Data-centre operators need to keep the hot air that servers blow into an aisle apart from the cool room air. Doors already close the ends of the aisle, but above the racks the heat spills back into the room. They need a rack-top aisle containment kit: four walls with see-through panels that form an open duct from the rack tops to the ceiling's return vents.

Two installers build it over running racks and bring everything up in a service lift. Racks are later rolled out from under it, and a technician in the aisle must be able to take out any one panel while the others stay. Room light must reach the aisle. Lights and brackets are added later anywhere along the walls, with no drilling on site. Other lengths will follow. This is a middle-priced product, made at 500 kits a year.

| Item | Target or limit |
|---|---|
| Length over everything (between door fronts) | 2,438 mm, +10/−0 |
| Aisle between the walls' inner faces; wall height | 1,524 mm; 914 mm; each ±3 |
| Reach beyond each long wall's outer face | 100 mm at most |
| Kit mass | 80 kg at most |
| Largest rigid unit in the lift | 1,700 × 1,050 mm |
| Gap from walls down to rack tops | up to 200 mm, varying along the row |
| Ceiling out of flat | 2 mm |
| Ceiling rods, if used | M10 or 3/8-16 UNC |
| Air | 5.6 m³/s, 25 Pa either way, 5 to 46 °C |
| Leakage | under 1% of the flow |
| Door header hung on each end wall | 250 N |
| Panel removal | from inside, no tools, under 30 N finger force, 3 kg at most |
| Panel sheet | Class A for surface burning |
| Earthing | all metalwork to one M6 ring lug |
| Sheet edges within reach of hands | broken by 0.3 mm or more |

---

**What the aisle asks of the walls**

The air loads are small. At 25 Pa an end panel of about 1.1 m² feels 28 N, so light contact seals should do. Weight governs the structure. A kit of 76.5 kg weighs 750 N, and two door headers add 500 N. Rods are never set evenly, so I let one hanger carry a whole long wall's half of the total: 1,250 / 2 = 625 N.

**Hung from the ceiling, in six frames**

Walls standing on the racks would lose their support whenever a rack is rolled out, so the duct hangs from the ceiling rods. A long wall in one piece would be 2.4 m, too long for the lift. I split each long wall into two frames of 1,215 mm and make each end wall one frame of 1,524 mm. Long-wall frames of 1,217 mm would bring the duct to 2,448.7 mm over the corner covers' screw heads, 0.7 mm too long; these give 2,444.7 mm. The end frames stand between the long walls, so their length sets the clear aisle.

**One profile for all the frames**

Welded steel tube would be stiff, but each later lamp or bracket would need a drilled hole. An aluminium 6063-T6 extrusion with T-slots takes a nut anywhere. A kit uses about 25 m of it, nearly 13 km a year, which justifies a die, and other lengths need only another saw cut.

The profile is 72 mm high and 30 mm deep. Two slots in each face take fixings, and a fifth in the edge holds a skirt or top seal. An 11 mm lip stands above a sill for the panel. General walls are 2 mm, the sill 3 mm.

The uprights butt on the rails' sills and are coped round their lips. One M5 screw passes through each rail into a tapped port in the upright. A die-cast gusset across each corner resists racking.

With a 250 N header at mid-span, the end rail sees 250 × 1,452 / 4 = 91 N m. Counting only the slotted 2 mm edge wall (47 mm²) against the sill, 58.5 mm away between centres, gives about 33 MPa. The alloy yields at about 170 MPa.

**Corners and the joint in the middle**

A 2 mm bent aluminium cover closes each corner outside, with three screws into each frame. Two 4 mm steel ties hold it inside. At mid-wall a 76 × 770 mm plate joins the two uprights. Each rail joint has a box-section splice outside and a flat steel bar inside. All of them clamp on slot nuts, so the frames need no matched holes.

**Six hangers**

Each hanger is a 4 mm steel angle with its flange level with the top of the wall. Its slot takes either rod and lets it stand at most 33 mm from the hanger's back. The two legs are 80 mm wide together, so at 625 N the bending stress is 625 × 31 / (80 × 4² / 6) = 91 MPa, against 235 MPa yield. The squeezed top seals pull on the rods as well. Yield comes at 625 × 235 / 91 = 1,610 N, so their force must be measured before the hangers are released.

The middle hanger lies on the splice's tab, which brings its bearing edge to about 11 mm from the screws. Each nut there feels 625 × 33 / 11 / 2 = 940 N, or 47 MPa in an M6 screw. All twelve hanger screws are 12 mm long, and the middle ones hold about 4 mm of nut thread. Over half that cylinder 940 N makes 940 / (π × 6 × 4 / 2) = 25 MPa, against about 136 MPa shear yield. Tightening pulls harder, so a torque that suits 4 mm of thread has yet to be set. Screws of 14 mm would fill the middle nuts, but one put in a corner hanger would meet the slot's floor with its head 1.3 mm proud.

**Panels that come out by hand**

Solid 2 mm polycarbonate would put an end panel at 2.6 kg of sheet plus about 0.6 kg of edging, over the 3 kg limit. Twin-wall sheet 6 mm thick weighs 1.3 kg/m² and is about ten times as stiff along its flutes. It is clear, so room light reaches the aisle, but its ribs blur the view; the buyer has still to judge from a sample whether it is see-through enough. Over its 757 mm free height it bows about 7 mm at 25 Pa. An end panel is two sheets joined by an H-section divider, which allows narrower stock.

Each panel is glued into a ring of clear edge trim that shuts the flutes and carries a finger grip. Polycarbonate grows more than aluminium: 42 × 10⁻⁶ × 41 K × 1,399 mm = 2.4 mm, so each panel has 3 mm of room. The frame's lip still laps it by 8 to 11 mm.

Lift-and-drop grooves would need no moving parts, but they would not press on a seal. Instead, the panel stands on the sill and eight turn buttons squeeze it onto foam tape. Foam (3 kPa on 4.3 m × 5 mm, or 65 N) and air load a button with about 12 N on average: (65 + 28) / 8. A wave washer presses each button down with 25 N, so it stays where it is put. Each pivots on a shoulder screw in the inner slot, and no piece comes loose.

**Sealing to ceiling and racks**

A hollow EPDM bulb, 20 mm high, sits on the top edge. The nuts on the rods squeeze it by 3 to 6 mm, which absorbs the ceiling's 2 mm. Below each long wall hangs an EPDM skirt with two flaps on one foot. They drop 254 mm, so they lap the racks by 54 mm at the widest gap, and they bend aside for a rolling rack. A flap weighs only 35 Pa, so 25 Pa would swing a free-hanging one by about 45°. A single flap, dressed on the side where the higher pressure lays it against the racks, would hold one way only. The second is dressed to the other side, and adds 4.4 kg a kit. Skirt and top seal push into the edge slot by a barbed foot. The ends have no skirt, because the door headers close them.

**One earth point**

The slots, threads and screw seats are masked from the powder coat. Toothed washers and slot nuts then bear on bare metal, so every plate bridges the frames it joins. An M6 stud in a top rail takes the room's lead between two serrated nuts.

**Making 500 kits**

- Rails, uprights and splices are extruded, sawn and jig-drilled.
- Sheet parts are laser cut and, where needed, bent on the brake. Covers and joining plates are too long to tumble, so a router chamfers their outer edges by 0.4 mm. At the ends of the covers the chamfer runs out at the bend, so a file breaks the last 6 mm there by 0.4 mm before painting.
- Gussets (12,000 a year) are die cast and buttons (24,000) moulded, both without slides.
- Pivot screws are cold headed.
- Trims, dividers, skirts and seals are cut from extruded lengths.
- Panel sheet, foam, washers, nuts and the other screws are bought.

**Order of assembly**

1. Screw up six frames with their gussets, buttons and foam. Glue the trims round the panels at the factory.
2. Join each long wall's two frames on the floor. Slide the M6 slot nuts in from the rails' open ends, which the corner covers will close. Fit joining plate, splice bars, splices and hangers, then the earth stud. Push in skirt and seal.
3. Raise each long wall, about 22 kg, on hand-cranked lifts to its three rods. The whole duct without panels would weigh at least 76.5 − 6 × 2.3 = 62.7 kg, too much for two people overhead, and six loose frames are too many to prop in the aisle.
4. Push the seals into the end frames. Let the lifts hold each one between the long walls until its ties and covers are fixed, then level the duct.
5. Set the panels in from the aisle, turn the buttons and connect the earth lead. Dress each skirt with one flap over the rack tops and one down their aisle side. A rack rolled back in sweeps both flaps onto its top, so the aisle-side one must then be drawn down again.

**Check against the brief**

| Target | Verdict |
|---|---|
| Length, aisle, height | Length met nominally: 2,438 over the covers and 2,444.7 over their screw heads. Aisle and height met nominally, 1,524 and 914 mm; site build to be tested |
| Reach beyond walls | Met: 90 mm at the middle hangers |
| Kit mass | 76.5 kg calculated, 4.4 kg of it in the second skirt flaps; the first kit is to be weighed |
| Lift | Met: 1,524 × 914 mm |
| Gap to racks | Met: 254 mm drop |
| Ceiling flatness | Met: 3 mm of working squeeze; its force on the rods to be tested |
| Rods | Met: 11 mm slot |
| Flow, pressure and heat | Flow met: 5.6 m³/s through the clear 1.524 × 2.374 m moves at 1.5 m/s, a velocity pressure of only about 1.4 Pa. Room for heat met; panel seating at 25 Pa and 46 °C to be tested; missed by the skirts at reversed pressure over the widest gaps, where friction doesn't hold the second flap |
| Leakage | Missed at reversed pressure over the widest gaps, where a flap that slides off the racks and swings by 45° reaches only 180 mm down; otherwise to be tested; the known openings, about 22 cm², pass about 0.2% |
| Door headers | Rail met by calculation, at 33 MPa against 170; hangers at 91 MPa against 235 without the top seals' pull, so not yet shown; grip of the corner joints to be tested |
| Panel removal | No tools: met. Mass: met, 2.3 kg. Finger force: about 15 N estimated, to be tested |
| Class A sheet | Specified to that class; the maker's test report is still to be obtained |
| Earthing | To be tested, gussets included |
| Broken edges | Met at 0.4 mm on the outer edges of covers and joining plates, by router and, at the covers' bends, by file; tumbled steel parts to be tested |
| Volume | Processes suit 500 a year; not costed, so a middle price has yet to be shown from suppliers' prices |

These weak spots remain:

- When the room has the higher pressure, 25 Pa can drag the flap on the rack tops toward the aisle. Over a 200 mm gap it pulls with half the load, 25 × 0.2 / 2 = 2.5 N per metre, while the 54 mm on the racks weighs 35 × 0.054 = 1.9 N per metre. Friction would have to pass 1.3, which I can't count on; over a 100 mm gap 0.23 is enough. How much longer or heavier this flap must be has to be worked out on a trial skirt, with 3.5 kg left under the mass limit. The model that follows lacks this, and it holds up the release.
- The slot ends stay open, and the top seals only butt at the corners. Slot plugs and glued seal corners aren't in the model yet; they must be added if the leakage test doesn't stay under 1%.

design.py (build123d, millimetres) builds the pieces and their assembly, and ends with product, the parts list, where each made piece names the folder of its shop programs. Its other words: bodies: what moves as one, the first standing still; joins: how the copies of a body hold; joints: a tree, each at 0 in the pose drawn; flexible: thin and springy; stops: copies that meet at the end of a range; order: each copy with the way it comes from, and how far; show: about six seconds of the product at work; stands: false if it is held, hung or bolted down; mounted: what a wall, door or bench holds; limbs: a latch, tab or flap that bends as part of its piece; carries: the load of its use; yearly: how many are made in a year; spec: the ratings, loads, sizes and flows of such a product; tools: tool points with their payload.

FILE: design.py
"""Rack-top aisle containment wall kit: six glazed frames that hang over the aisle as an open duct."""
from math import acos, cos, degrees, radians, sin, sqrt, tan

from build123d import *


LENGTH, AISLE, HEIGHT = 2434, 1524, 914  # the length is over the end frames; corner covers add 4 and their screw heads 6.7
DROP = 254  # of the skirts below the frames

# Frame profile. Heights run from its outer edge toward the window, depths from its outer face toward the aisle.
FACE, DEPTH = 72, 30
WALL, SILL_WALL, LIP_WALL, EDGE_R = 2, 3, 5, 0.5
LIP, REBATE = 11, 11  # the glazing lip's depth, and its height over the sill
SILL = FACE - REBATE
SLOT_PITCH = 25
SLOT_1, SLOT_2 = (FACE - SLOT_PITCH) / 2, (FACE + SLOT_PITCH) / 2
SLOT_OPEN, SLOT_WIDE, SLOT_SIDE, SLOT_DEEP = 6.4, 11, 5.5, 8  # T-slot 6 for M5 and M6 slot nuts; its inside is bare for bonding
EDGE_SLOT = WALL + SLOT_WIDE / 2  # depth of the fifth slot, which holds skirt or top seal
PORT_DEPTH, PORT_D, PORT_BORE, PORT_TAP = 16, 9, 4.2, 20  # screw port, tapped M5 in the uprights
M5, M5_CLEAR, M6, M6_CLEAR = 5, 5.5, 6, 6.6
ACCESS_D, COPE_PLAY = 9, 0.5

SHEET, PLATE = 2, 4  # aluminium covers and steel brackets; each is bent to a radius of its thickness
EDGE_BREAK = 0.4  # chamfer round the outer faces of corner covers and joining plates, which hands meet
WIDTH = AISLE + 2 * DEPTH
SIDE = LENGTH / 2 - SHEET  # a side frame ends short of the corner cover's bend
WINDOW = HEIGHT - 2 * FACE

GUSSET_IN, GUSSET_OUT = 35, 78  # where its foot begins and ends, from the window's corner
GUSSET_WALL, GUSSET_FLOOR, GUSSET_R = 3, 2, 0.8  # hollow toward the panel
DRAFT_FOOT, DRAFT_IN, DRAFT_SIDE = 1, 3, 3
GUSSET_SCREW, GUSSET_SCREW_DEPTH, GUSSET_HOLE, GUSSET_NOTCH, PILOT = 52, 6.8, 5.2, 10, 3.6  # the pilot is DIN 7975's for ST4.2 in thick aluminium

COVER_LEG = 70
COVER_SCREWS = (2 * SHEET + SLOT_2, SHEET + DEPTH + SLOT_1)  # from the corner: on the long wall, on the end
COVER_ROWS = (SLOT_1 - HEIGHT / 2, 0, HEIGHT / 2 - SLOT_1)
JOINER_W, JOINER_PITCH = 76, 372
JOINER_ROWS = (-JOINER_PITCH, 0, JOINER_PITCH)
SPLICE_TAB, SPLICE_BOX, SPLICE_OUT, SPLICE_SCREW = 12, (40, 69), 20, 28
BAR_L, BAR_H, BAR_SCREWS = 216, 24, (30, 90)  # its edge stays under the sill
TIE_LEG, TIE_SCREW = 70, 50  # ties and bars lie on the rails' aisle faces
HANGER_W, HANGER_OUT, HANGER_LEG, HANGER_NOTCH, HANGER_R = 100, 88, 38, 20, 3
HANGER_AT, HANGER_SCREW, HANGER_SLOT = 1064, 25, 12
HANGER_SLOTS = (HANGER_SCREW + SPLICE_SCREW) / 2  # the slots suit both screw spacings
NOTCH_END = 14  # the notch runs on through the bend
ROD_AT, ROD_SLOT = 29, (17, 11)  # takes a 3/8-16 UNC or M10 ceiling rod, as near the rail as the splice allows
EARTH_AT, EARTH_L = 300, 25  # stud inside a top rail; the room's bonding lead goes between its two nuts

# Glazing: twin-wall sheet glued into a mitred ring of edge trim. It stands on the sill, and turn buttons hold it on the lip's foam.
FOAM_W, FOAM_FREE, FOAM_SQUEEZED = 5, 5, 3.5  # tape along the lip's edge, squeezed 30% at the buttons and 22% or more between them
PANEL, FLUTE, SKIN, RIB = 6, 6.35, 0.4, 0.35  # twin-wall polycarbonate, 1.3 kg/m2
TRIM_H, TRIM_WALL, TRIM_GROOVE, TRIM_GRIP = 16, 1.5, 6.5, 12  # shuts the flutes, covers two ribs and stands a little past the lip
TRIM_DEPTH = LIP + FOAM_SQUEEZED
PANEL_DEPTH = TRIM_DEPTH + TRIM_WALL + (TRIM_GROOVE - PANEL) / 2
GLAZING_PLAY = 3  # room for heat, in height and in width
GLAZING_H, SIDE_GLAZING_W, END_GLAZING_W = (size - 2 * SILL - GLAZING_PLAY for size in (HEIGHT, SIDE, AISLE))
DIVIDER_W, DIVIDER_WALL, DIVIDER_L = 76, 1.5, GLAZING_H - 2 * TRIM_H - 1
PINCH, DIVIDER_PLAY = 0.3, 0.3  # the panel spreads each flange of a divider by PINCH; their roots clear it
PANEL_H, SIDE_PANEL_W = GLAZING_H - 2 * TRIM_WALL, SIDE_GLAZING_W - 2 * TRIM_WALL
END_PANEL_W = END_GLAZING_W / 2 - TRIM_WALL - 1

BUTTON_PITCH = {SIDE: 410, AISLE: 550}  # of the three on each rail; each upright has one
HUB_R, TONGUE_R, REACH, BUTTON_T = 11.5, 7.5, FACE - SLOT_2, 3  # turned along its slot it clears the glazing, turned across it laps the trim by 8 to 11
RAMP, SOLE_R, BUTTON_DRAFT = 1.8, 3.5, 2  # the tongue's ramps ride up on the trim and squeeze the foam
FIN_L, FIN_W, FIN_H = 12, 2.4, 13  # a finger turns it here with about 15 N; it points at the glazing when shut
SHOULDER_D, PIVOT_PLAY, PIVOT_HEAD_D, PIVOT_HEAD_H, PIVOT_L, PIVOT_KEY = 12, 0.4, 18, 3, 6.5, 3  # the shoulder seats on the slot's lips
RELIEF_D, RELIEF_L = 4, 1.2  # of the pivot's thread
WAVE_ID, WAVE_T, WAVE_H = 12.2, 0.2, 0.8  # wave washer, 1.4 high when free; it presses with 25 N

SKIRT, SKIRT_HEAD = 3, 10  # its two flaps are dressed to either side of the racks' edge, one for each way of the pressure
BULB_W, BULB_H, BULB_WALL = DEPTH, 20, 1.2  # free; the nuts on the rods squeeze it 3 to 6 against the ceiling
BARB, BARB_FLAT = 0.8, 0.4
DART_STEM, DART_NECK, DART_W, DART_TIP, DART_H, DART_BORE = 5.8, WALL + 0.3, SLOT_OPEN + 2 * BARB, 2, 6.5, 3  # push-in foot of skirt and top seal
NUT_L, NUT_W, NUT_B, NUT_RIB, NUT_R = 10, 5.8, 3.1, 1.3, 2.6  # hammer nut, slot 6, M5
BLOCK_L, BLOCK_END, BLOCK_W, BLOCK_B, BLOCK_BEVEL, BLOCK_NECK, BLOCK_RIB, BALL_D, BALL_AT = 17, 6, 10.6, 5, 1.8, 5.9, 0.9, 3, 9  # slot nut with ball, slot 6, M6
EARTH_NUT_H, EARTH_NUT_FLATS, FLANGE_D, FLANGE_T = 6, 10, 14.2, 1.1  # DIN 6923 M6
TOOTHED = {M5: (10, 0.6), M6: (11, 0.7)}  # DIN 6798 A washers, captive on the slot screws: they lock them and bond frame to frame

SIGNS = (-1, 1)
ON_END, HANGING = (Align.CENTER, Align.MIN), (Align.CENTER, Align.MAX)


def both_sides(half):
    """An outline that is symmetric about x = 0, from its right half."""
    return half + [(-x, y) for x, y in reversed(half) if x]


def frame_section():
    """Hollow profile with five T-slots, a screw port and a glazing lip; x is the depth, y the height."""
    slots = [Pos(depth, height) * Rot(0, 0, turn) for depth, turn in ((0, -90), (DEPTH, 90)) for height in (SLOT_1, SLOT_2)]
    wide = SLOT_WIDE / 2
    floor = wide - (SLOT_DEEP - SLOT_SIDE)
    with BuildSketch() as section:
        Polygon((0, 0), (DEPTH, 0), (DEPTH, SILL), (LIP, SILL), (LIP, FACE), (0, FACE), align=None)
        with Locations((WALL, WALL)):
            Rectangle(DEPTH - 2 * WALL, SILL - WALL - SILL_WALL, align=Align.MIN, mode=Mode.SUBTRACT)
            Rectangle(LIP - 2 * WALL, FACE - WALL - LIP_WALL, align=Align.MIN, mode=Mode.SUBTRACT)
        with Locations((DEPTH / 2, FACE / 2)):
            Rectangle(DEPTH, WALL)
        with Locations((PORT_DEPTH, FACE / 2)):
            Circle(PORT_D / 2)
        with Locations(*slots, Pos(EDGE_SLOT, 0)):
            Polygon(*both_sides([(wide + WALL, 0), (wide + WALL, SLOT_SIDE + WALL / 2), (floor + WALL / 2, SLOT_DEEP + WALL)]), align=None)
            Polygon(*both_sides([(SLOT_OPEN / 2, 0), (SLOT_OPEN / 2, WALL), (wide, WALL), (wide, SLOT_SIDE), (floor, SLOT_DEEP)]), align=None, mode=Mode.SUBTRACT)
        fillet(section.vertices(), EDGE_R)
        with Locations((PORT_DEPTH, FACE / 2)):
            Circle(PORT_BORE / 2, mode=Mode.SUBTRACT)
    return section.sketch


def splice_section():
    """A stiff box on a screw tab; x is the depth, y the height on the rail."""
    low, high = SPLICE_BOX
    with BuildSketch() as section:
        with Locations((-WALL, SPLICE_TAB)):
            Rectangle(WALL, high - SPLICE_TAB, align=Align.MIN)
        with Locations((-SPLICE_OUT / 2, (low + high) / 2)):
            Rectangle(SPLICE_OUT, high - low)
            Rectangle(SPLICE_OUT - 2 * WALL, high - low - 2 * WALL, mode=Mode.SUBTRACT)
        fillet(section.vertices(), EDGE_R)
    return section.sketch


def angle_section(leg_x, leg_y, thickness):
    """A bent angle with its outer corner on the origin."""
    with BuildSketch() as section:
        Rectangle(leg_x, thickness, align=Align.MIN)
        Rectangle(thickness, leg_y, align=Align.MIN)
        for at, radius in ((thickness, thickness), (0, 2 * thickness)):
            fillet(section.vertices().sort_by_distance((at, at, 0))[0], radius)
    return section.sketch


def divider_section():
    """An H whose flanges lean in to grip two panel edges; x is the depth from the middle of the panels."""
    root, tip = PANEL / 2 + DIVIDER_PLAY, PANEL / 2 - PINCH
    flange = [(root, DIVIDER_WALL / 2), (tip, DIVIDER_W / 2), (tip + DIVIDER_WALL, DIVIDER_W / 2), (root + DIVIDER_WALL, DIVIDER_WALL / 2)]
    with BuildSketch() as section:
        Polygon(*both_sides([(x, -y) for x, y in flange] + flange[::-1]), align=None)
        fillet([v for v in section.vertices() if abs(v.Y) > DIVIDER_WALL or abs(v.X) < root + EDGE_R], EDGE_R)
    return section.sketch


def trim_section():
    """A groove for the panel's edge, a box for the buttons to bear on, and a grip; x is the frame's depth, y the height."""
    groove = TRIM_DEPTH + TRIM_WALL
    with BuildSketch() as section:
        with Locations((TRIM_DEPTH, 0)):
            Rectangle(DEPTH - TRIM_DEPTH, TRIM_H, align=Align.MIN)
        with Locations((DEPTH, TRIM_H - TRIM_WALL)):
            Rectangle(TRIM_GRIP, TRIM_WALL, align=Align.MIN)
        with Locations((groove, TRIM_WALL)):
            Rectangle(TRIM_GROOVE, TRIM_H, align=Align.MIN, mode=Mode.SUBTRACT)
        with Locations((groove + TRIM_GROOVE + TRIM_WALL, TRIM_WALL)):
            Rectangle(DEPTH - groove - TRIM_GROOVE - 2 * TRIM_WALL, TRIM_H - 2 * TRIM_WALL, align=Align.MIN, mode=Mode.SUBTRACT)
        fillet([v for v in section.vertices() if abs(v.Y - TRIM_WALL) > EDGE_R], EDGE_R)  # the groove's floor stays square
    return section.sketch


def dart_section():
    """A barbed foot, hollow so that it folds through the slot's mouth."""
    with BuildSketch() as section:
        Polygon(*both_sides([(DART_STEM / 2, 0), (DART_STEM / 2, DART_NECK), (DART_W / 2, DART_NECK), (DART_W / 2, DART_NECK + BARB_FLAT), (DART_TIP / 2, DART_H)]), align=None)
        with Locations((0, DART_H / 2)):
            Circle(DART_BORE / 2, mode=Mode.SUBTRACT)
    return section.sketch


def skirt_section():
    dart = dart_section()
    with BuildSketch() as section:
        Rectangle(SKIRT_HEAD, DROP, align=HANGING)
        with Locations((0, -SKIRT)):  # parts the two flaps
            Rectangle(SKIRT_HEAD - 2 * SKIRT, DROP, align=HANGING, mode=Mode.SUBTRACT)
        fillet(section.vertices(), EDGE_R)
        add(dart)
    return section.sketch


def bulb_section():
    """A hollow D on a dart; it swells along -y, away from the rail."""
    dart = dart_section()
    with BuildSketch() as section:
        with Locations((BULB_W / 2, 0)):
            SlotOverall(2 * BULB_H, BULB_W, rotation=90)
        split(bisect_by=Plane.XZ, keep=Keep.TOP)
        offset(amount=-BULB_WALL, mode=Mode.SUBTRACT)
        with Locations((EDGE_SLOT, 0)):
            add(dart)
    return section.sketch


def cut_length(section, length):
    """A length of profile along x, about its middle."""
    with BuildPart() as profile:
        with BuildSketch(Plane.YZ):
            add(section)
        extrude(amount=length / 2, both=True)
    return profile.part


def ports(span):
    return [(s * (span - FACE) / 2, PORT_DEPTH, 0) for s in SIGNS]


def pilots(span):
    return [(s * (span / 2 - FACE - GUSSET_SCREW), GUSSET_SCREW_DEPTH, FACE) for s in SIGNS]


def make_rail(span):
    stock = cut_length(frame_section(), span)
    with BuildPart() as rail:
        add(stock)
        with Locations(*[Pos(at) * Rot(180, 0, 0) for at in ports(span)]):  # a frame screw's head passes through to the sill
            CounterBoreHole(M5_CLEAR / 2, ACCESS_D / 2, SILL - SILL_WALL - 1, FACE)
        with Locations(*pilots(span)):
            Hole(PILOT / 2, LIP_WALL + 1)
    return rail.part


def make_side_rail():
    return make_rail(SIDE)


def make_end_rail():
    return make_rail(AISLE)


def make_upright():
    half = HEIGHT / 2 - SILL
    stock = cut_length(frame_section(), 2 * half)
    with BuildPart() as upright:
        add(stock)
        with Locations(*[(s * half, 0, FACE / 2) for s in SIGNS]):  # coped round the rails' lips
            Box(2 * (REBATE + COPE_PLAY), 2 * (LIP + COPE_PLAY), FACE, mode=Mode.SUBTRACT)
        with Locations(*[Pos(s * half, PORT_DEPTH, FACE / 2) * Rot(0, s * 90, 0) for s in SIGNS]):
            Hole(M5 / 2, PORT_TAP)
        with Locations(*pilots(HEIGHT)):
            Hole(PILOT / 2, LIP_WALL + 1)
    return upright.part


def gusset_outline(foot, side):
    """The brace across the window's corner, which is the origin; drawn in by so much at its feet and at its sides."""
    return both_sides([(y - foot * sqrt(2), y) for y in (GUSSET_IN / sqrt(2) + side, GUSSET_OUT / sqrt(2) - side)])


def gusset_feet(lift):
    """Where the two screws stand on the feet, with y along each screw."""
    return [Rot(0, 0, s * 45) * Pos(s * GUSSET_SCREW, lift) for s in SIGNS]


def gusset_seats(lift):
    return [foot * Pos(0, 0, LIP - GUSSET_SCREW_DEPTH) * Rot(-90, 0, 0) for foot in gusset_feet(lift)]


def gusset_outside():
    """Its back lies on z = 0, its show face at z = LIP."""
    with BuildPart() as outside:
        for z in (0, LIP):
            with BuildSketch(Plane.XY.offset(z)) as outline:
                Polygon(*gusset_outline(z * tan(radians(DRAFT_FOOT)), z * tan(radians(DRAFT_SIDE))), align=None)
                fillet(outline.vertices(), GUSSET_R)
        loft()
    return outside.part


def make_gusset(drilled=True):
    outside = gusset_outside()
    with BuildPart() as gusset:
        add(outside)
        with BuildPart(mode=Mode.SUBTRACT) as pocket:
            with BuildSketch() as outline:
                Polygon(*gusset_outline(GUSSET_WALL, GUSSET_WALL), align=None)
                with Locations(*gusset_feet(2 * GUSSET_WALL)):  # ways in for screw and driver
                    Rectangle(GUSSET_NOTCH, GUSSET_IN, align=ON_END)
                fillet(outline.vertices(), 1.5 * GUSSET_R)
            extrude(amount=LIP - GUSSET_FLOOR, taper=DRAFT_IN)
            fillet(pocket.faces().sort_by(Axis.Z)[-1].edges(), EDGE_R)
        if drilled:
            with Locations(*gusset_seats(0)):
                Cylinder(GUSSET_HOLE / 2, 3 * GUSSET_WALL, mode=Mode.SUBTRACT)
    return gusset.part


def make_angle(leg, thickness, height, screws, rows):
    section = angle_section(leg, leg, thickness)
    with BuildPart() as angle:
        with BuildSketch():
            add(section)
        extrude(amount=height / 2, both=True)
        for z in rows:
            with Locations(Pos(screws[0], 0, z) * Rot(90, 0, 0), Pos(0, screws[1], z) * Rot(0, -90, 0)):
                Hole(M5_CLEAR / 2, thickness)
    return angle.part


def make_corner_cover():
    """The chamfers along its ends run out at the bend, where a file really breaks the edge."""
    bent = make_angle(COVER_LEG, SHEET, HEIGHT, COVER_SCREWS, COVER_ROWS)
    with BuildPart() as cover:
        Box(COVER_LEG, COVER_LEG, HEIGHT, align=(Align.MIN, Align.MIN, Align.CENTER))
        chamfer(cover.edges().group_by(Axis.X)[0] + cover.edges().group_by(Axis.Y)[0], EDGE_BREAK)
        add(bent, mode=Mode.INTERSECT)
    return cover.part


def make_corner_tie():
    return make_angle(TIE_LEG, PLATE, BAR_H, (TIE_SCREW, TIE_SCREW), (0,))


def make_strip(length, width, thickness, holes):
    with BuildPart() as strip:
        with BuildSketch():
            RectangleRounded(length, width, SHEET)
            with Locations(*holes):
                Circle(M5_CLEAR / 2, mode=Mode.SUBTRACT)
        extrude(amount=thickness)
    return strip.part


def make_joining_plate():
    blank = make_strip(JOINER_W, WINDOW, SHEET, [(s * SLOT_1, y) for s in SIGNS for y in JOINER_ROWS])
    with BuildPart() as plate:
        add(blank)
        chamfer(plate.faces().sort_by(Axis.Z)[-1].outer_wire().edges(), EDGE_BREAK)
    return plate.part


def make_splice_bar():
    return make_strip(BAR_L, BAR_H, PLATE, [(s * x, 0) for s in SIGNS for x in BAR_SCREWS])


def make_rail_splice():
    stock = cut_length(splice_section(), JOINER_W)
    with BuildPart() as splice:
        add(stock)
        with Locations(*[Pos(s * SPLICE_SCREW, 0, SLOT_1) * Rot(-90, 0, 0) for s in SIGNS]):
            Hole(M6_CLEAR / 2, WALL)
    return splice.part


def make_hanger():
    """Its flange points along +y with its top on z = 0; its two legs point along +z."""
    stock = cut_length(angle_section(HANGER_OUT, HANGER_LEG, PLATE), HANGER_W)
    with BuildPart() as hanger:
        add(stock)
        fillet(hanger.edges().filter_by(Axis.Z).group_by(Axis.Y)[-1], HANGER_R)
        with BuildSketch():
            SlotOverall(2 * NOTCH_END, HANGER_NOTCH, rotation=90)
            with Locations((0, ROD_AT)):
                SlotOverall(*ROD_SLOT, rotation=90)
        extrude(amount=HANGER_LEG, mode=Mode.SUBTRACT)
        with BuildSketch(Plane.XZ):
            with Locations(*[(s * HANGER_SLOTS, SLOT_1) for s in SIGNS]):
                SlotOverall(HANGER_SLOT, M6_CLEAR)
        extrude(amount=-PLATE, mode=Mode.SUBTRACT)
        fillet(hanger.edges().filter_by(Axis.Y).group_by(Axis.Z)[-1], HANGER_R)
    return hanger.part


def make_divider():
    return cut_length(divider_section(), DIVIDER_L)


def make_trim(length):
    stock = cut_length(trim_section(), length)
    with BuildPart() as trim:
        add(stock)
        for s in SIGNS:
            split(bisect_by=Plane((s * length / 2, 0, 0), z_dir=(s, 0, 1)), keep=Keep.BOTTOM)
    return trim.part


def make_side_edge_trim():
    return make_trim(SIDE_GLAZING_W)


def make_end_edge_trim():
    return make_trim(END_GLAZING_W)


def make_upright_edge_trim():
    return make_trim(GLAZING_H)


def button_outline(tip_r, inset=0):
    """The hub round the origin and the tongue along +y, with tangent flanks."""
    hub_r, tip = HUB_R - inset, REACH - inset - tip_r
    lean = (hub_r - tip_r) / tip
    with BuildSketch() as outline:
        Polygon(*both_sides([(r * sqrt(1 - lean ** 2), y + r * lean) for r, y in ((hub_r, 0), (tip_r, tip))]), align=None)
        Circle(hub_r)
        with Locations((0, tip)):
            Circle(tip_r)
    return outline.sketch


def make_turn_button():
    """Its sole lies on z = 0; it is widest at the top of its ramps."""
    sole, plate = button_outline(SOLE_R, RAMP * tan(radians(BUTTON_DRAFT))), button_outline(TONGUE_R)
    with BuildPart() as button:
        for z, outline in ((0, sole), (RAMP, plate)):
            with BuildSketch(Plane.XY.offset(z)):
                add(outline)
        loft()
        extrude(button.faces().sort_by(Axis.Z)[-1], amount=BUTTON_T - RAMP)
        with BuildSketch(Plane.XY.offset(BUTTON_T)), Locations((0, (PIVOT_HEAD_D / 2 + REACH) / 2)):
            SlotOverall(FIN_L, FIN_W, rotation=90)
        extrude(amount=FIN_H, taper=BUTTON_DRAFT)
        deck, crest = button.faces().filter_by(Plane.XY).sort_by(Axis.Z)[-2:]
        fillet(deck.inner_wires()[0].edges() + crest.edges(), EDGE_R)
        Hole((SHOULDER_D + PIVOT_PLAY) / 2)
    return button.part


def make_pivot_screw():
    """Its shoulder seats on z = 0, and leaves the wave washer its working height."""
    shoulder = BUTTON_T + WAVE_H
    top = shoulder + PIVOT_HEAD_H
    with BuildPart() as screw:
        with BuildSketch(Plane.XZ) as outline:
            Polygon((0, -PIVOT_L), (M5 / 2, -PIVOT_L), (M5 / 2, -RELIEF_L), (RELIEF_D / 2, -RELIEF_L), (RELIEF_D / 2, 0), (SHOULDER_D / 2, 0),
                    (SHOULDER_D / 2, shoulder), (PIVOT_HEAD_D / 2, shoulder), (PIVOT_HEAD_D / 2, top), (0, top), align=None)
            chamfer(outline.vertices().sort_by_distance((PIVOT_HEAD_D / 2, top, 0))[0], EDGE_R)
        revolve(axis=Axis.Z)
        with BuildSketch(Plane.XY.offset(top)):
            RegularPolygon(PIVOT_KEY / 2, 6, major_radius=False)
        extrude(amount=-PIVOT_KEY, mode=Mode.SUBTRACT)
    return screw.part

def make_skirt():
    return cut_length(skirt_section(), 2 * SIDE)


def make_side_top_seal():
    return cut_length(bulb_section(), 2 * SIDE)


def make_end_top_seal():
    return cut_length(bulb_section(), AISLE)


def make_panel(width):  # a cut edge really opens a flute, which the trim covers
    with BuildPart() as panel:
        with BuildSketch():
            Rectangle(width, PANEL, align=ON_END)
            with Locations((0, PANEL / 2)), GridLocations(FLUTE, 0, int((width - RIB) / FLUTE), 1):
                Rectangle(FLUTE - RIB, PANEL - 2 * SKIN, mode=Mode.SUBTRACT)
        extrude(amount=PANEL_H)
    return panel.part


def make_foam_tape(span):  # four butted lengths, drawn free and as one ring
    with BuildPart() as tape:
        with BuildSketch(Plane.XZ):
            Rectangle(span - 2 * (FACE - FOAM_W), WINDOW + 2 * FOAM_W)
            Rectangle(span - 2 * FACE, WINDOW, mode=Mode.SUBTRACT)
        extrude(amount=-FOAM_FREE)
    return tape.part


def make_screw(d, length, head_d, head_h, crown, socket):  # the tapping screw really has a point and a cross recess
    with BuildPart() as screw:
        Cylinder(head_d / 2, head_h, align=(Align.CENTER, *ON_END))
        fillet(screw.edges().sort_by(Axis.Z)[-1], crown)
        Cylinder(d / 2, length, align=(Align.CENTER, *HANGING))
        with BuildSketch(Plane.XY.offset(head_h)):
            RegularPolygon(socket / 2, 6, major_radius=False)
        extrude(amount=-head_h / 2, mode=Mode.SUBTRACT)
    return screw.part

def make_slot_screw(d, length, *head):  # a button head on its captive washer, which is drawn without its teeth
    washer_d, washer_t = TOOTHED[d]
    plain = make_screw(d, length, *head)
    with BuildPart() as screw:
        Cylinder(washer_d / 2, washer_t, align=(Align.CENTER, *ON_END))
        add(Pos(0, 0, washer_t) * plain)
    return screw.part


def make_wave_washer():
    wave = (WAVE_H - WAVE_T) / 2
    rims = [Edge.make_spline([(d / 2 * cos(a), d / 2 * sin(a), wave + wave * cos(3 * a)) for a in map(radians, range(0, 360, 10))], periodic=True) for d in (WAVE_ID, PIVOT_HEAD_D)]
    with BuildPart() as washer:
        extrude(Face.make_surface_from_curves(*rims), amount=WAVE_T, dir=(0, 0, 1))
    return washer.part


def make_earth_stud():
    with BuildPart() as stud:
        Cylinder(M6 / 2, EARTH_L, align=(Align.CENTER, *HANGING))
        with BuildSketch():
            RegularPolygon(M6 / 4, 6, major_radius=False)
        extrude(amount=-M6 / 2, mode=Mode.SUBTRACT)
    return stud.part


def make_earth_nut():  # without the teeth under its flange
    with BuildPart() as nut:
        with BuildSketch():
            RegularPolygon(EARTH_NUT_FLATS / 2, 6, major_radius=False)
        extrude(amount=EARTH_NUT_H)
        Cylinder(FLANGE_D / 2, FLANGE_T, align=(Align.CENTER, *ON_END))
        Hole(M6 / 2)
    return nut.part


def make_slot_nut():
    """A block that lies along its slot and cannot turn; its sprung ball presses on the slot's floor."""
    with BuildPart() as nut:
        with BuildSketch(Plane.YZ.offset(-BLOCK_END)) as section:
            Rectangle(BLOCK_W, BLOCK_B, align=HANGING)
            chamfer(section.vertices().group_by(Axis.Y)[0], BLOCK_BEVEL)
            Rectangle(BLOCK_NECK, BLOCK_RIB, align=ON_END)
        extrude(amount=BLOCK_L)
        with Locations((BALL_AT, 0, WALL - SLOT_DEEP + BALL_D / 2)):
            Sphere(BALL_D / 2)
        Hole(M6 / 2)
    return nut.part


def make_hammer_nut():  # without its serrations and bevels
    with BuildPart() as nut:
        for width, height in ((NUT_L, -NUT_B), (NUT_W, NUT_RIB)):
            with BuildSketch() as plan:
                Rectangle(NUT_W, width)
                fillet([v for v in plan.vertices() if v.X * v.Y > 0], NUT_R)  # two round corners let it turn one way, by a quarter
            extrude(amount=height)
        Hole(M5 / 2)
    return nut.part


# Places. In a wall or frame, x runs along it, y points to the aisle and z = 0 is half its height.
MIDDLE = Pos(0, 0, DROP + HEIGHT / 2)
WALLS = [MIDDLE * Rot(0, 0, turn) * Pos(0, -WIDTH / 2, 0) for turn in (0, 180)]
ENDS = [MIDDLE * Rot(0, 0, turn) * Pos(0, -LENGTH / 2, 0) for turn in (90, 270)]
SIDES = [wall * Pos(s * SIDE / 2, 0, 0) for wall in WALLS for s in SIGNS]
FRAMES = [(frame, SIDE) for frame in SIDES] + [(frame, AISLE) for frame in ENDS]
CORNERS = [wall * Rot(0, turn, 0) for wall in WALLS for turn in (0, 180)]
BOTTOM, TOP = RAILS = [Rot(0, turn, 0) * Pos(0, 0, -HEIGHT / 2) for turn in (0, 180)]


def uprights(span):
    return [Rot(0, turn, 0) * Pos(0, 0, -span / 2) for turn in (90, 270)]


def glazing(frame):
    """The middle of a glazing that stands on its sill."""
    return frame * Pos(0, 0, -GLAZING_PLAY / 2)


def buttons(span):
    """Their pivots on the inner slot, with y toward the window."""
    members = [(rail, k * BUTTON_PITCH[span]) for rail in RAILS for k in (-1, 0, 1)] + [(upright, 0) for upright in uprights(span)]
    return [member * inner(x, SLOT_2) * Rot(0, 0, 180) for member, x in members]


def outer(x, z, turn=0):
    return Pos(x, 0, z) * Rot(90, 0, turn)


def inner(x, z):
    return Pos(x, DEPTH, z) * Rot(-90, 0, 0)


# Slot fixings: a place on the slot's mouth, with x along the slot, and the thickness that the screw clamps.
HANGERS = [(-HANGER_AT, 0, HANGER_SCREW), (0, WALL, SPLICE_SCREW), (HANGER_AT, 0, HANGER_SCREW)]  # the middle one lies on the splice's tab
ROUND = [(wall, LENGTH, COVER_SCREWS[0]) for wall in WALLS] + [(end, WIDTH, COVER_SCREWS[1]) for end in ENDS]
COVER_FIX = [(wall * outer(s * (span / 2 + SHEET - screw), z, 0 if z else 90), SHEET) for wall, span, screw in ROUND for s in SIGNS for z in COVER_ROWS]
COVER_FIX += [(wall * outer(s * SLOT_1, z, 90), SHEET) for wall in WALLS for s in SIGNS for z in JOINER_ROWS]
COVER_FIX += [(wall * BOTTOM * outer(s * SPLICE_SCREW, SLOT_1), WALL) for wall in WALLS for s in SIGNS]
HANGER_FIX = [(wall * TOP * outer(x + s * screw, SLOT_1), under + PLATE) for wall in WALLS for x, under, screw in HANGERS for s in SIGNS]
INNER_FIX = [(wall * rail * inner(s * x, SLOT_2), PLATE) for wall in WALLS for rail in RAILS for s in SIGNS for x in BAR_SCREWS]
INNER_FIX += [(wall * rail * inner(s * (span / 2 - DEPTH - TIE_SCREW), SLOT_2), PLATE) for wall, span, _ in ROUND for rail in RAILS for s in SIGNS]
BUTTONS = [frame * place for frame, span in FRAMES for place in buttons(span)]
EARTH = WALLS[0] * TOP * inner(EARTH_AT, SLOT_1)
TRIMS = [Rot(0, turn, 0) * Pos(0, 0, -GLAZING_H / 2) for turn in (0, 180)]
GUSSETS = [frame * outer(x * (span / 2 - FACE), z * WINDOW / 2, 90 * k - 45) * Pos(0, 0, -LIP) for frame, span in FRAMES for k, (x, z) in enumerate(((-1, -1), (1, -1), (1, 1), (-1, 1)))]
GUSSET_SEAT = GUSSET_WALL + (LIP - GUSSET_FLOOR - 1) * tan(radians(DRAFT_IN))  # a head meets the drafted wall near the floor

PLACES = {
    "Side rail": [frame * rail for frame in SIDES for rail in RAILS],
    "End rail": [frame * rail for frame in ENDS for rail in RAILS],
    "Upright": [frame * place for frame, span in FRAMES for place in uprights(span)],
    "Gusset": GUSSETS,
    "Corner cover": [corner * Pos(-LENGTH / 2 - SHEET, -SHEET, 0) for corner in CORNERS],
    "Corner tie": [corner * Pos(DEPTH - LENGTH / 2, DEPTH, s * (HEIGHT / 2 - SLOT_2)) for corner in CORNERS for s in SIGNS],
    "Joining plate": [wall * outer(0, 0) for wall in WALLS],
    "Rail splice": [wall * rail for wall in WALLS for rail in RAILS],
    "Splice bar": [wall * rail * inner(0, SLOT_2) for wall in WALLS for rail in RAILS],
    "Hanger": [wall * TOP * Pos(x, -under, 0) * Rot(0, 0, 180) for wall in WALLS for x, under, _ in HANGERS],
    "Side foam tape": [frame * Pos(0, LIP, 0) for frame in SIDES],
    "End foam tape": [frame * Pos(0, LIP, 0) for frame in ENDS],
    "Side panel": [glazing(frame) * Pos(0, PANEL_DEPTH, -PANEL_H / 2) for frame in SIDES],
    "End panel": [glazing(frame) * Pos(s * ((END_GLAZING_W - END_PANEL_W) / 2 - TRIM_WALL), PANEL_DEPTH, -PANEL_H / 2) for frame in ENDS for s in SIGNS],
    "Divider": [glazing(frame) * Pos(0, PANEL_DEPTH + PANEL / 2, 0) * Rot(0, 90, 0) for frame in ENDS],
    "Side edge trim": [glazing(frame) * place for frame in SIDES for place in TRIMS],
    "End edge trim": [glazing(frame) * place for frame in ENDS for place in TRIMS],
    "Upright edge trim": [glazing(frame) * place for frame, span in FRAMES for place in uprights(span - 2 * SILL - GLAZING_PLAY)],
    "Turn button": BUTTONS,
    "Wave washer": [place * Pos(0, 0, BUTTON_T) for place in BUTTONS],
    "Pivot screw": BUTTONS,
    "Skirt": [wall * BOTTOM * Pos(0, EDGE_SLOT, 0) for wall in WALLS],
    "Side top seal": [wall * TOP for wall in WALLS],
    "End top seal": [frame * TOP for frame in ENDS],
    "Frame screw": [frame * rail * Pos(at) * Pos(0, 0, SILL - SILL_WALL) * Rot(180, 0, 0) for frame, span in FRAMES for rail in RAILS for at in ports(span)],
    "Gusset screw": [place * seat for place in GUSSETS for seat in gusset_seats(GUSSET_SEAT)],
    "Bracket screw": [place * Pos(0, 0, grip) for place, grip in COVER_FIX + INNER_FIX],
    "Hanger screw": [place * Pos(0, 0, grip) for place, grip in HANGER_FIX],  # one length for all, so that none can meet a slot's floor
    "Hammer nut": [place * Pos(0, 0, -WALL) for place in [place for place, _ in COVER_FIX + INNER_FIX] + BUTTONS],
    "Slot nut": [place * Pos(0, 0, -WALL) for place in [place for place, _ in HANGER_FIX] + [EARTH]],
    "Earth stud": [EARTH * Pos(0, 0, EARTH_L - SLOT_DEEP + 1)],
    "Earth nut": [EARTH * Pos(0, 0, k * EARTH_NUT_H) for k in range(2)],
}


def copies(piece, shape):
    return [place * shape for place in PLACES[piece]]


if __name__ == "__main__":
    assembly = Compound(children=[
        *copies("Side rail", make_side_rail()),  # Side rail
        *copies("End rail", make_end_rail()),  # End rail
        *copies("Upright", make_upright()),  # Upright
        *copies("Gusset", make_gusset()),  # Gusset
        *copies("Corner cover", make_corner_cover()),  # Corner cover
        *copies("Corner tie", make_corner_tie()),  # Corner tie
        *copies("Joining plate", make_joining_plate()),  # Joining plate
        *copies("Rail splice", make_rail_splice()),  # Rail splice
        *copies("Splice bar", make_splice_bar()),  # Splice bar
        *copies("Hanger", make_hanger()),  # Hanger
        *copies("Side foam tape", make_foam_tape(SIDE)),  # Side foam tape
        *copies("End foam tape", make_foam_tape(AISLE)),  # End foam tape
        *copies("Side panel", make_panel(SIDE_PANEL_W)),  # Side panel
        *copies("End panel", make_panel(END_PANEL_W)),  # End panel
        *copies("Divider", make_divider()),  # Divider
        *copies("Side edge trim", make_side_edge_trim()),  # Side edge trim
        *copies("End edge trim", make_end_edge_trim()),  # End edge trim
        *copies("Upright edge trim", make_upright_edge_trim()),  # Upright edge trim
        *copies("Turn button", make_turn_button()),  # Turn button
        *copies("Wave washer", make_wave_washer()),  # Wave washer
        *copies("Pivot screw", make_pivot_screw()),  # Pivot screw
        *copies("Skirt", make_skirt()),  # Skirt
        *copies("Side top seal", make_side_top_seal()),  # Side top seal
        *copies("End top seal", make_end_top_seal()),  # End top seal
        *copies("Frame screw", make_screw(M5, 20, 8.5, 5, 0.4, 4)),  # Frame screw
        *copies("Gusset screw", make_screw(4.2, 13, 8, 3.5, 1.5, 3)),  # Gusset screw
        *copies("Bracket screw", make_slot_screw(M5, 10, 9.5, 2.75, 2.3, 3)),  # Bracket screw
        *copies("Hanger screw", make_slot_screw(M6, 12, 10.5, 3.3, 2.8, 4)),  # Hanger screw
        *copies("Hammer nut", make_hammer_nut()),  # Hammer nut
        *copies("Slot nut", make_slot_nut()),  # Slot nut
        *copies("Earth stud", make_earth_stud()),  # Earth stud
        *copies("Earth nut", make_earth_nut()),  # Earth nut
    ])

X, Y, Z, OUT, DOWN = (1, 0, 0), (0, 1, 0), (0, 0, 1), (0, -1, 0), (0, 0, -1)


def way(place, direction):
    return tuple(round(c, 3) for c in (place * Pos(direction)).position - place.position)


def named(piece, share=0, shares=1):
    """Names and places of a piece's copies, or of one of several equal shares of them."""
    found = [(f"{piece}-{n}", place) for n, place in enumerate(PLACES[piece], 1)]
    return dict(found[share * len(found) // shares:(share + 1) * len(found) // shares])


def put(found, direction, travel):
    """A step for each way from which these copies come."""
    steps = {}
    for name, place in found.items():
        steps.setdefault(way(place, direction), []).append(name)
    return [{"put": names, "from": came, "travel": travel} for came, names in steps.items()]


def stage(found, ends_in):
    """What is fitted to the long walls before they are hung, or what follows once the end frames are in between."""
    return {name: place for name, place in found.items() if (abs(place.position.X) > LENGTH / 2 - HANGER_W) == ends_in}


# Frames and glazing are built flat on the bench; a glazing goes in from the aisle.
END_POSTS = named("Upright", 2, 3)
SWING = 180 - degrees(acos((SLOT_2 + SHEET - DEPTH - TONGUE_R) / (REACH - TONGUE_R)))  # a side button in a corner meets such a post; the others turn all round
order, glazing_in, joins, bodies, joints, stops, opened = [], [], [], {"frame": ["Side rail-1"]}, [], [], []
for k, (frame, span) in enumerate(FRAMES):
    side, *share = ("Side", k, len(SIDES)) if span == SIDE else ("End", k - len(SIDES), len(ENDS))
    rails, posts, tape = named(f"{side} rail", *share), named("Upright", k, len(FRAMES)), named(f"{side} foam tape", *share)
    steps = [{"put": list(posts)}] + put(rails, DOWN, 30)
    for piece, travel in (("Frame screw", 90), ("Gusset", 30), ("Gusset screw", 50)):
        steps += put(named(piece, k, len(FRAMES)), Z, travel)
    order.append({"group": f"frame {k + 1}", "steps": steps + put(tape, Y, 40)})
    bottom, top = rails
    joins += [[*tape, member, "glue"] for member in rails | posts]
    panes, flat, upright = list(named(f"{side} panel", *share)), named(f"{side} edge trim", *share), named("Upright edge trim", k, len(FRAMES))
    steps = [{"put": panes[:1]}]
    if side == "Side":
        joins += [[f"Side top seal-{k // 2 + 1}", top, "snap"], [f"Skirt-{k // 2 + 1}", bottom, "snap"]]
    else:
        divider, = named("Divider", *share)
        steps += [{"put": [name], "from": way(frame, X), "travel": DIVIDER_W} for name in (divider, panes[1])]
        joins += [[*named("End top seal", *share), top, "snap"]] + [[divider, pane, "clamp"] for pane in panes]
    joins += [[trim, pane, "glue"] for trim in flat for pane in panes] + [[trim, pane, "glue"] for trim, pane in zip(upright, (panes[0], panes[-1]))]  # neutral silicone
    steps += put(flat | upright, DOWN, 20)
    glazing_in += [{"group": f"glazing {k + 1}", "steps": steps}, {"put": [f"@glazing {k + 1}"], "from": way(frame, Y), "travel": 100}]
    panel, own, washers = f"panel {k + 1}", named("Turn button", k, len(FRAMES)), named("Wave washer", k, len(FRAMES))
    bodies[panel] = [name for step in steps for name in step["put"]]
    for (button, place), washer in zip(own.items(), washers):
        name = button.lower()
        bodies[name] = [button]
        joints.append({"name": name, "type": "hinge", "on": "frame", "moves": name, "at": tuple(place.position), "axis": way(place, Z), "holds_by": [washer, button]})
        for post, at in END_POSTS.items():
            if side == "Side" and (at.position - place.position).length < FACE:
                joints[-1]["range"] = [-SWING, SWING]
                stops += [{"joint": name, "at": s * SWING, "between": [button, post]} for s in SIGNS]
    opened.append({button.lower(): 90 for button in own})
    joints.append({"name": panel, "type": "slide", "on": "frame", "moves": panel, "at": tuple(frame.position), "axis": way(frame, Y), "range": [0, 400],
                   "after": opened[k], "comes_out": True, "holds_by": [list(own)[0], list(flat)[0]]})

order.append({"put": ["@frame 1", "@frame 3"]})  # one frame of each long wall
screws = list(named("Bracket screw").items())
for ends_in, frames, start in ((False, (1, 3), X), (True, (4, 5), OUT)):
    order += [{"put": [f"@frame {k + 1}"], "from": way(FRAMES[k][0], start), "travel": 80} for k in frames]
    for name, place in sorted(stage(named("Slot nut"), ends_in).items(), key=lambda nut: abs(nut[1].position.X)):  # each slides in from the wall's nearer end
        order.append({"put": [name], "from": (1 if place.position.X > 0 else -1, 0, 0), "travel": round(SIDE - abs(place.position.X) + BLOCK_L)})
    # A hammer nut is really started on its screw, goes in with the plate, and is turned by the screw
    order += [{"put": [name], "turn": {"at": tuple(place.position), "axis": way(place, Z), "angle": 90}, "from": way(place, Z), "travel": 12} for name, place in stage(named("Hammer nut"), ends_in).items()]
    for piece, came in (("Joining plate", Z), ("Splice bar", Z), ("Rail splice", OUT), ("Hanger", Y), ("Corner tie", (1, 1, 0)), ("Corner cover", (-1, -1, 0))):
        order += put(stage(named(piece), ends_in), came, 60)
    for found in (dict(screws[:len(COVER_FIX)]), dict(screws[len(COVER_FIX):]), named("Hanger screw"), named("Earth stud"), named("Earth nut", 0, 2), named("Earth nut", 1, 2)):
        order += put(stage(found, ends_in), Z, 20)
    # An end frame's seal really goes in before the frame is raised
    order += put(stage(named("Skirt") | named("Side top seal") | named("End top seal"), ends_in), DOWN, 20)
order += glazing_in
for piece in ("Turn button", "Wave washer", "Pivot screw"):  # really fitted with the frame, and turned shut last
    order += put(named(piece), Z, 25)


def made(material, finish, *pieces, **more):
    return {piece: {"folder": piece.lower().replace(" ", "_"), "material": material, "finish": finish, **more} for piece in pieces}


def threaded(name, material, grams, male, d, start, end):
    """A bought zinc-plated piece with a coarse thread along z."""
    return {"bought": name, "material": material, "finish": "zinc steel", "grams": grams,
            "threads": [{"male": male, "d": d, "pitch": {M5: 0.8, M6: 1}[d], "from": [0, 0, start], "to": [0, 0, end]}]}


def slot_screw(d, length, grams):
    return threaded(f"button head socket screw M{d}x{length} with captive toothed washer DIN 6798 A", "steel, class 8.8", grams, True, d, 0, TOOTHED[d][1] - length)


def twin_wall(width):
    return {"bought": f"twin-wall polycarbonate sheet 6 mm, Class A, {width:g} x {PANEL_H:g}", "material": "PC", "finish": "clear", "grams": round(1.3e-3 * width * PANEL_H)}


PAINT, WHITE = "#e8e8e8 paint", "#e8e8e8 plastic"
FOAM = {"bought": "self-adhesive soft polyurethane foam tape 5 x 5, 3 kPa at 40%", "material": "foam", "finish": WHITE, "grams": 4}
AIR_PA = 25
product = {
    "name": "Rack-top aisle containment wall kit",
    "yearly": 500,
    "pieces": {
        **made("aluminium 6063-T6", PAINT, "Side rail", "End rail", "Upright", "Rail splice"),
        **made("aluminium A380", PAINT, "Gusset"),
        **made("aluminium 5052-H32", PAINT, "Corner cover", "Joining plate"),
        **made("mild steel S235", PAINT, "Hanger", "Splice bar", "Corner tie"),
        **made("PVC", WHITE, "Divider", flexible=True),
        **made("PC", "clear", "Side edge trim", "End edge trim", "Upright edge trim"),
        **made("PA6 V0", WHITE, "Turn button"),
        **made("cold-heading steel C10C", "zinc steel", "Pivot screw", threads=[{"male": True, "d": M5, "pitch": 0.8, "from": [0, 0, -RELIEF_L], "to": [0, 0, -PIVOT_L]}]),
        **made("rubber EPDM", "#333333 plastic", "Skirt"),  # skirts and seals are of a flame-retardant compound
        **made("rubber EPDM", WHITE, "Side top seal", "End top seal"),
        "Side panel": twin_wall(SIDE_PANEL_W), "End panel": twin_wall(END_PANEL_W), "Side foam tape": FOAM, "End foam tape": FOAM,
        **{piece: {"bought": size, "finish": "zinc steel"} for piece, size in (
            ("Frame screw", "ISO4762 M5x20"), ("Gusset screw", "TAPPING 4.2x13"), ("Earth stud", "ISO4026 M6x25"))},
        "Bracket screw": slot_screw(M5, 10, 2.7), "Hanger screw": slot_screw(M6, 12, 4.3),
        "Hammer nut": threaded("hammer nut for profile 20, slot 6, M5, steel", "mild steel", 1, False, M5, NUT_RIB, -NUT_B),
        "Slot nut": threaded("T-slot nut for profile, slot 6, M6, drop-in with ball, steel", "mild steel", 6.1, False, M6, BLOCK_RIB, -BLOCK_B),
        "Earth nut": threaded("serrated flange nut M6, class 8, zinc plated, DIN 6923", "steel, class 8", 3.8, False, M6, 0, EARTH_NUT_H),
        "Wave washer": {"bought": "wave spring washer 12 x 18 x 0.2, for 12 mm shaft, 25 N", "material": "spring steel", "finish": "bright steel", "grams": 0.2, "flexible": True},
    },
    "stands": False,
    "mounted": list(named("Hanger")),
    "bodies": bodies,
    "joins": joins,
    "joints": joints,
    "stops": stops,
    # A skirt's two flaps really curve over their whole drop, and their weight hangs them straight again
    "limbs": [{"name": name.lower(), "of": name, "box": [[-LENGTH, -SKIRT_HEAD, -DROP - 1], [LENGTH, SKIRT_HEAD, -SKIRT_HEAD]],
               "at": tuple((place * Pos(0, 0, -SKIRT_HEAD)).position), "axis": way(place, X), "range": [-90, 90]} for name, place in named("Skirt").items()],
    "order": order,
    "show": [{"move": {"skirt-1": 25, "skirt-2": 25}, "seconds": 1}, {"move": {"skirt-1": 0, "skirt-2": 0} | opened[1], "seconds": 1},
             {"move": {"panel 2": 400}, "seconds": 1.6}, {"move": {"panel 2": 0}, "seconds": 1.6}, {"move": dict.fromkeys(opened[1], 0), "seconds": 0.8}],
    "carries": [{"on": ["Side panel-2"], "newtons": round(AIR_PA * SIDE_PANEL_W * PANEL_H / 1e6), "way": Y}, {"on": ["End rail-1"], "newtons": 250}],  # air pressure; a door header
    "spec": {"size": [LENGTH + 2 * SHEET, None, DROP + HEIGHT + BULB_H], "celsius": [5, 46],
             "grams": 76500,
             "air": {"in": DOWN, "watts": 80000, "rise": 12},  # eight racks' exhaust, driven by their own fans
             # Only a glazing of about 2 kg is swapped, never the kit
             "swap": {"pull": way(ENDS[0], Y), "grip": "End edge trim-1", "release": "turn button-33", "tools": False}},
}
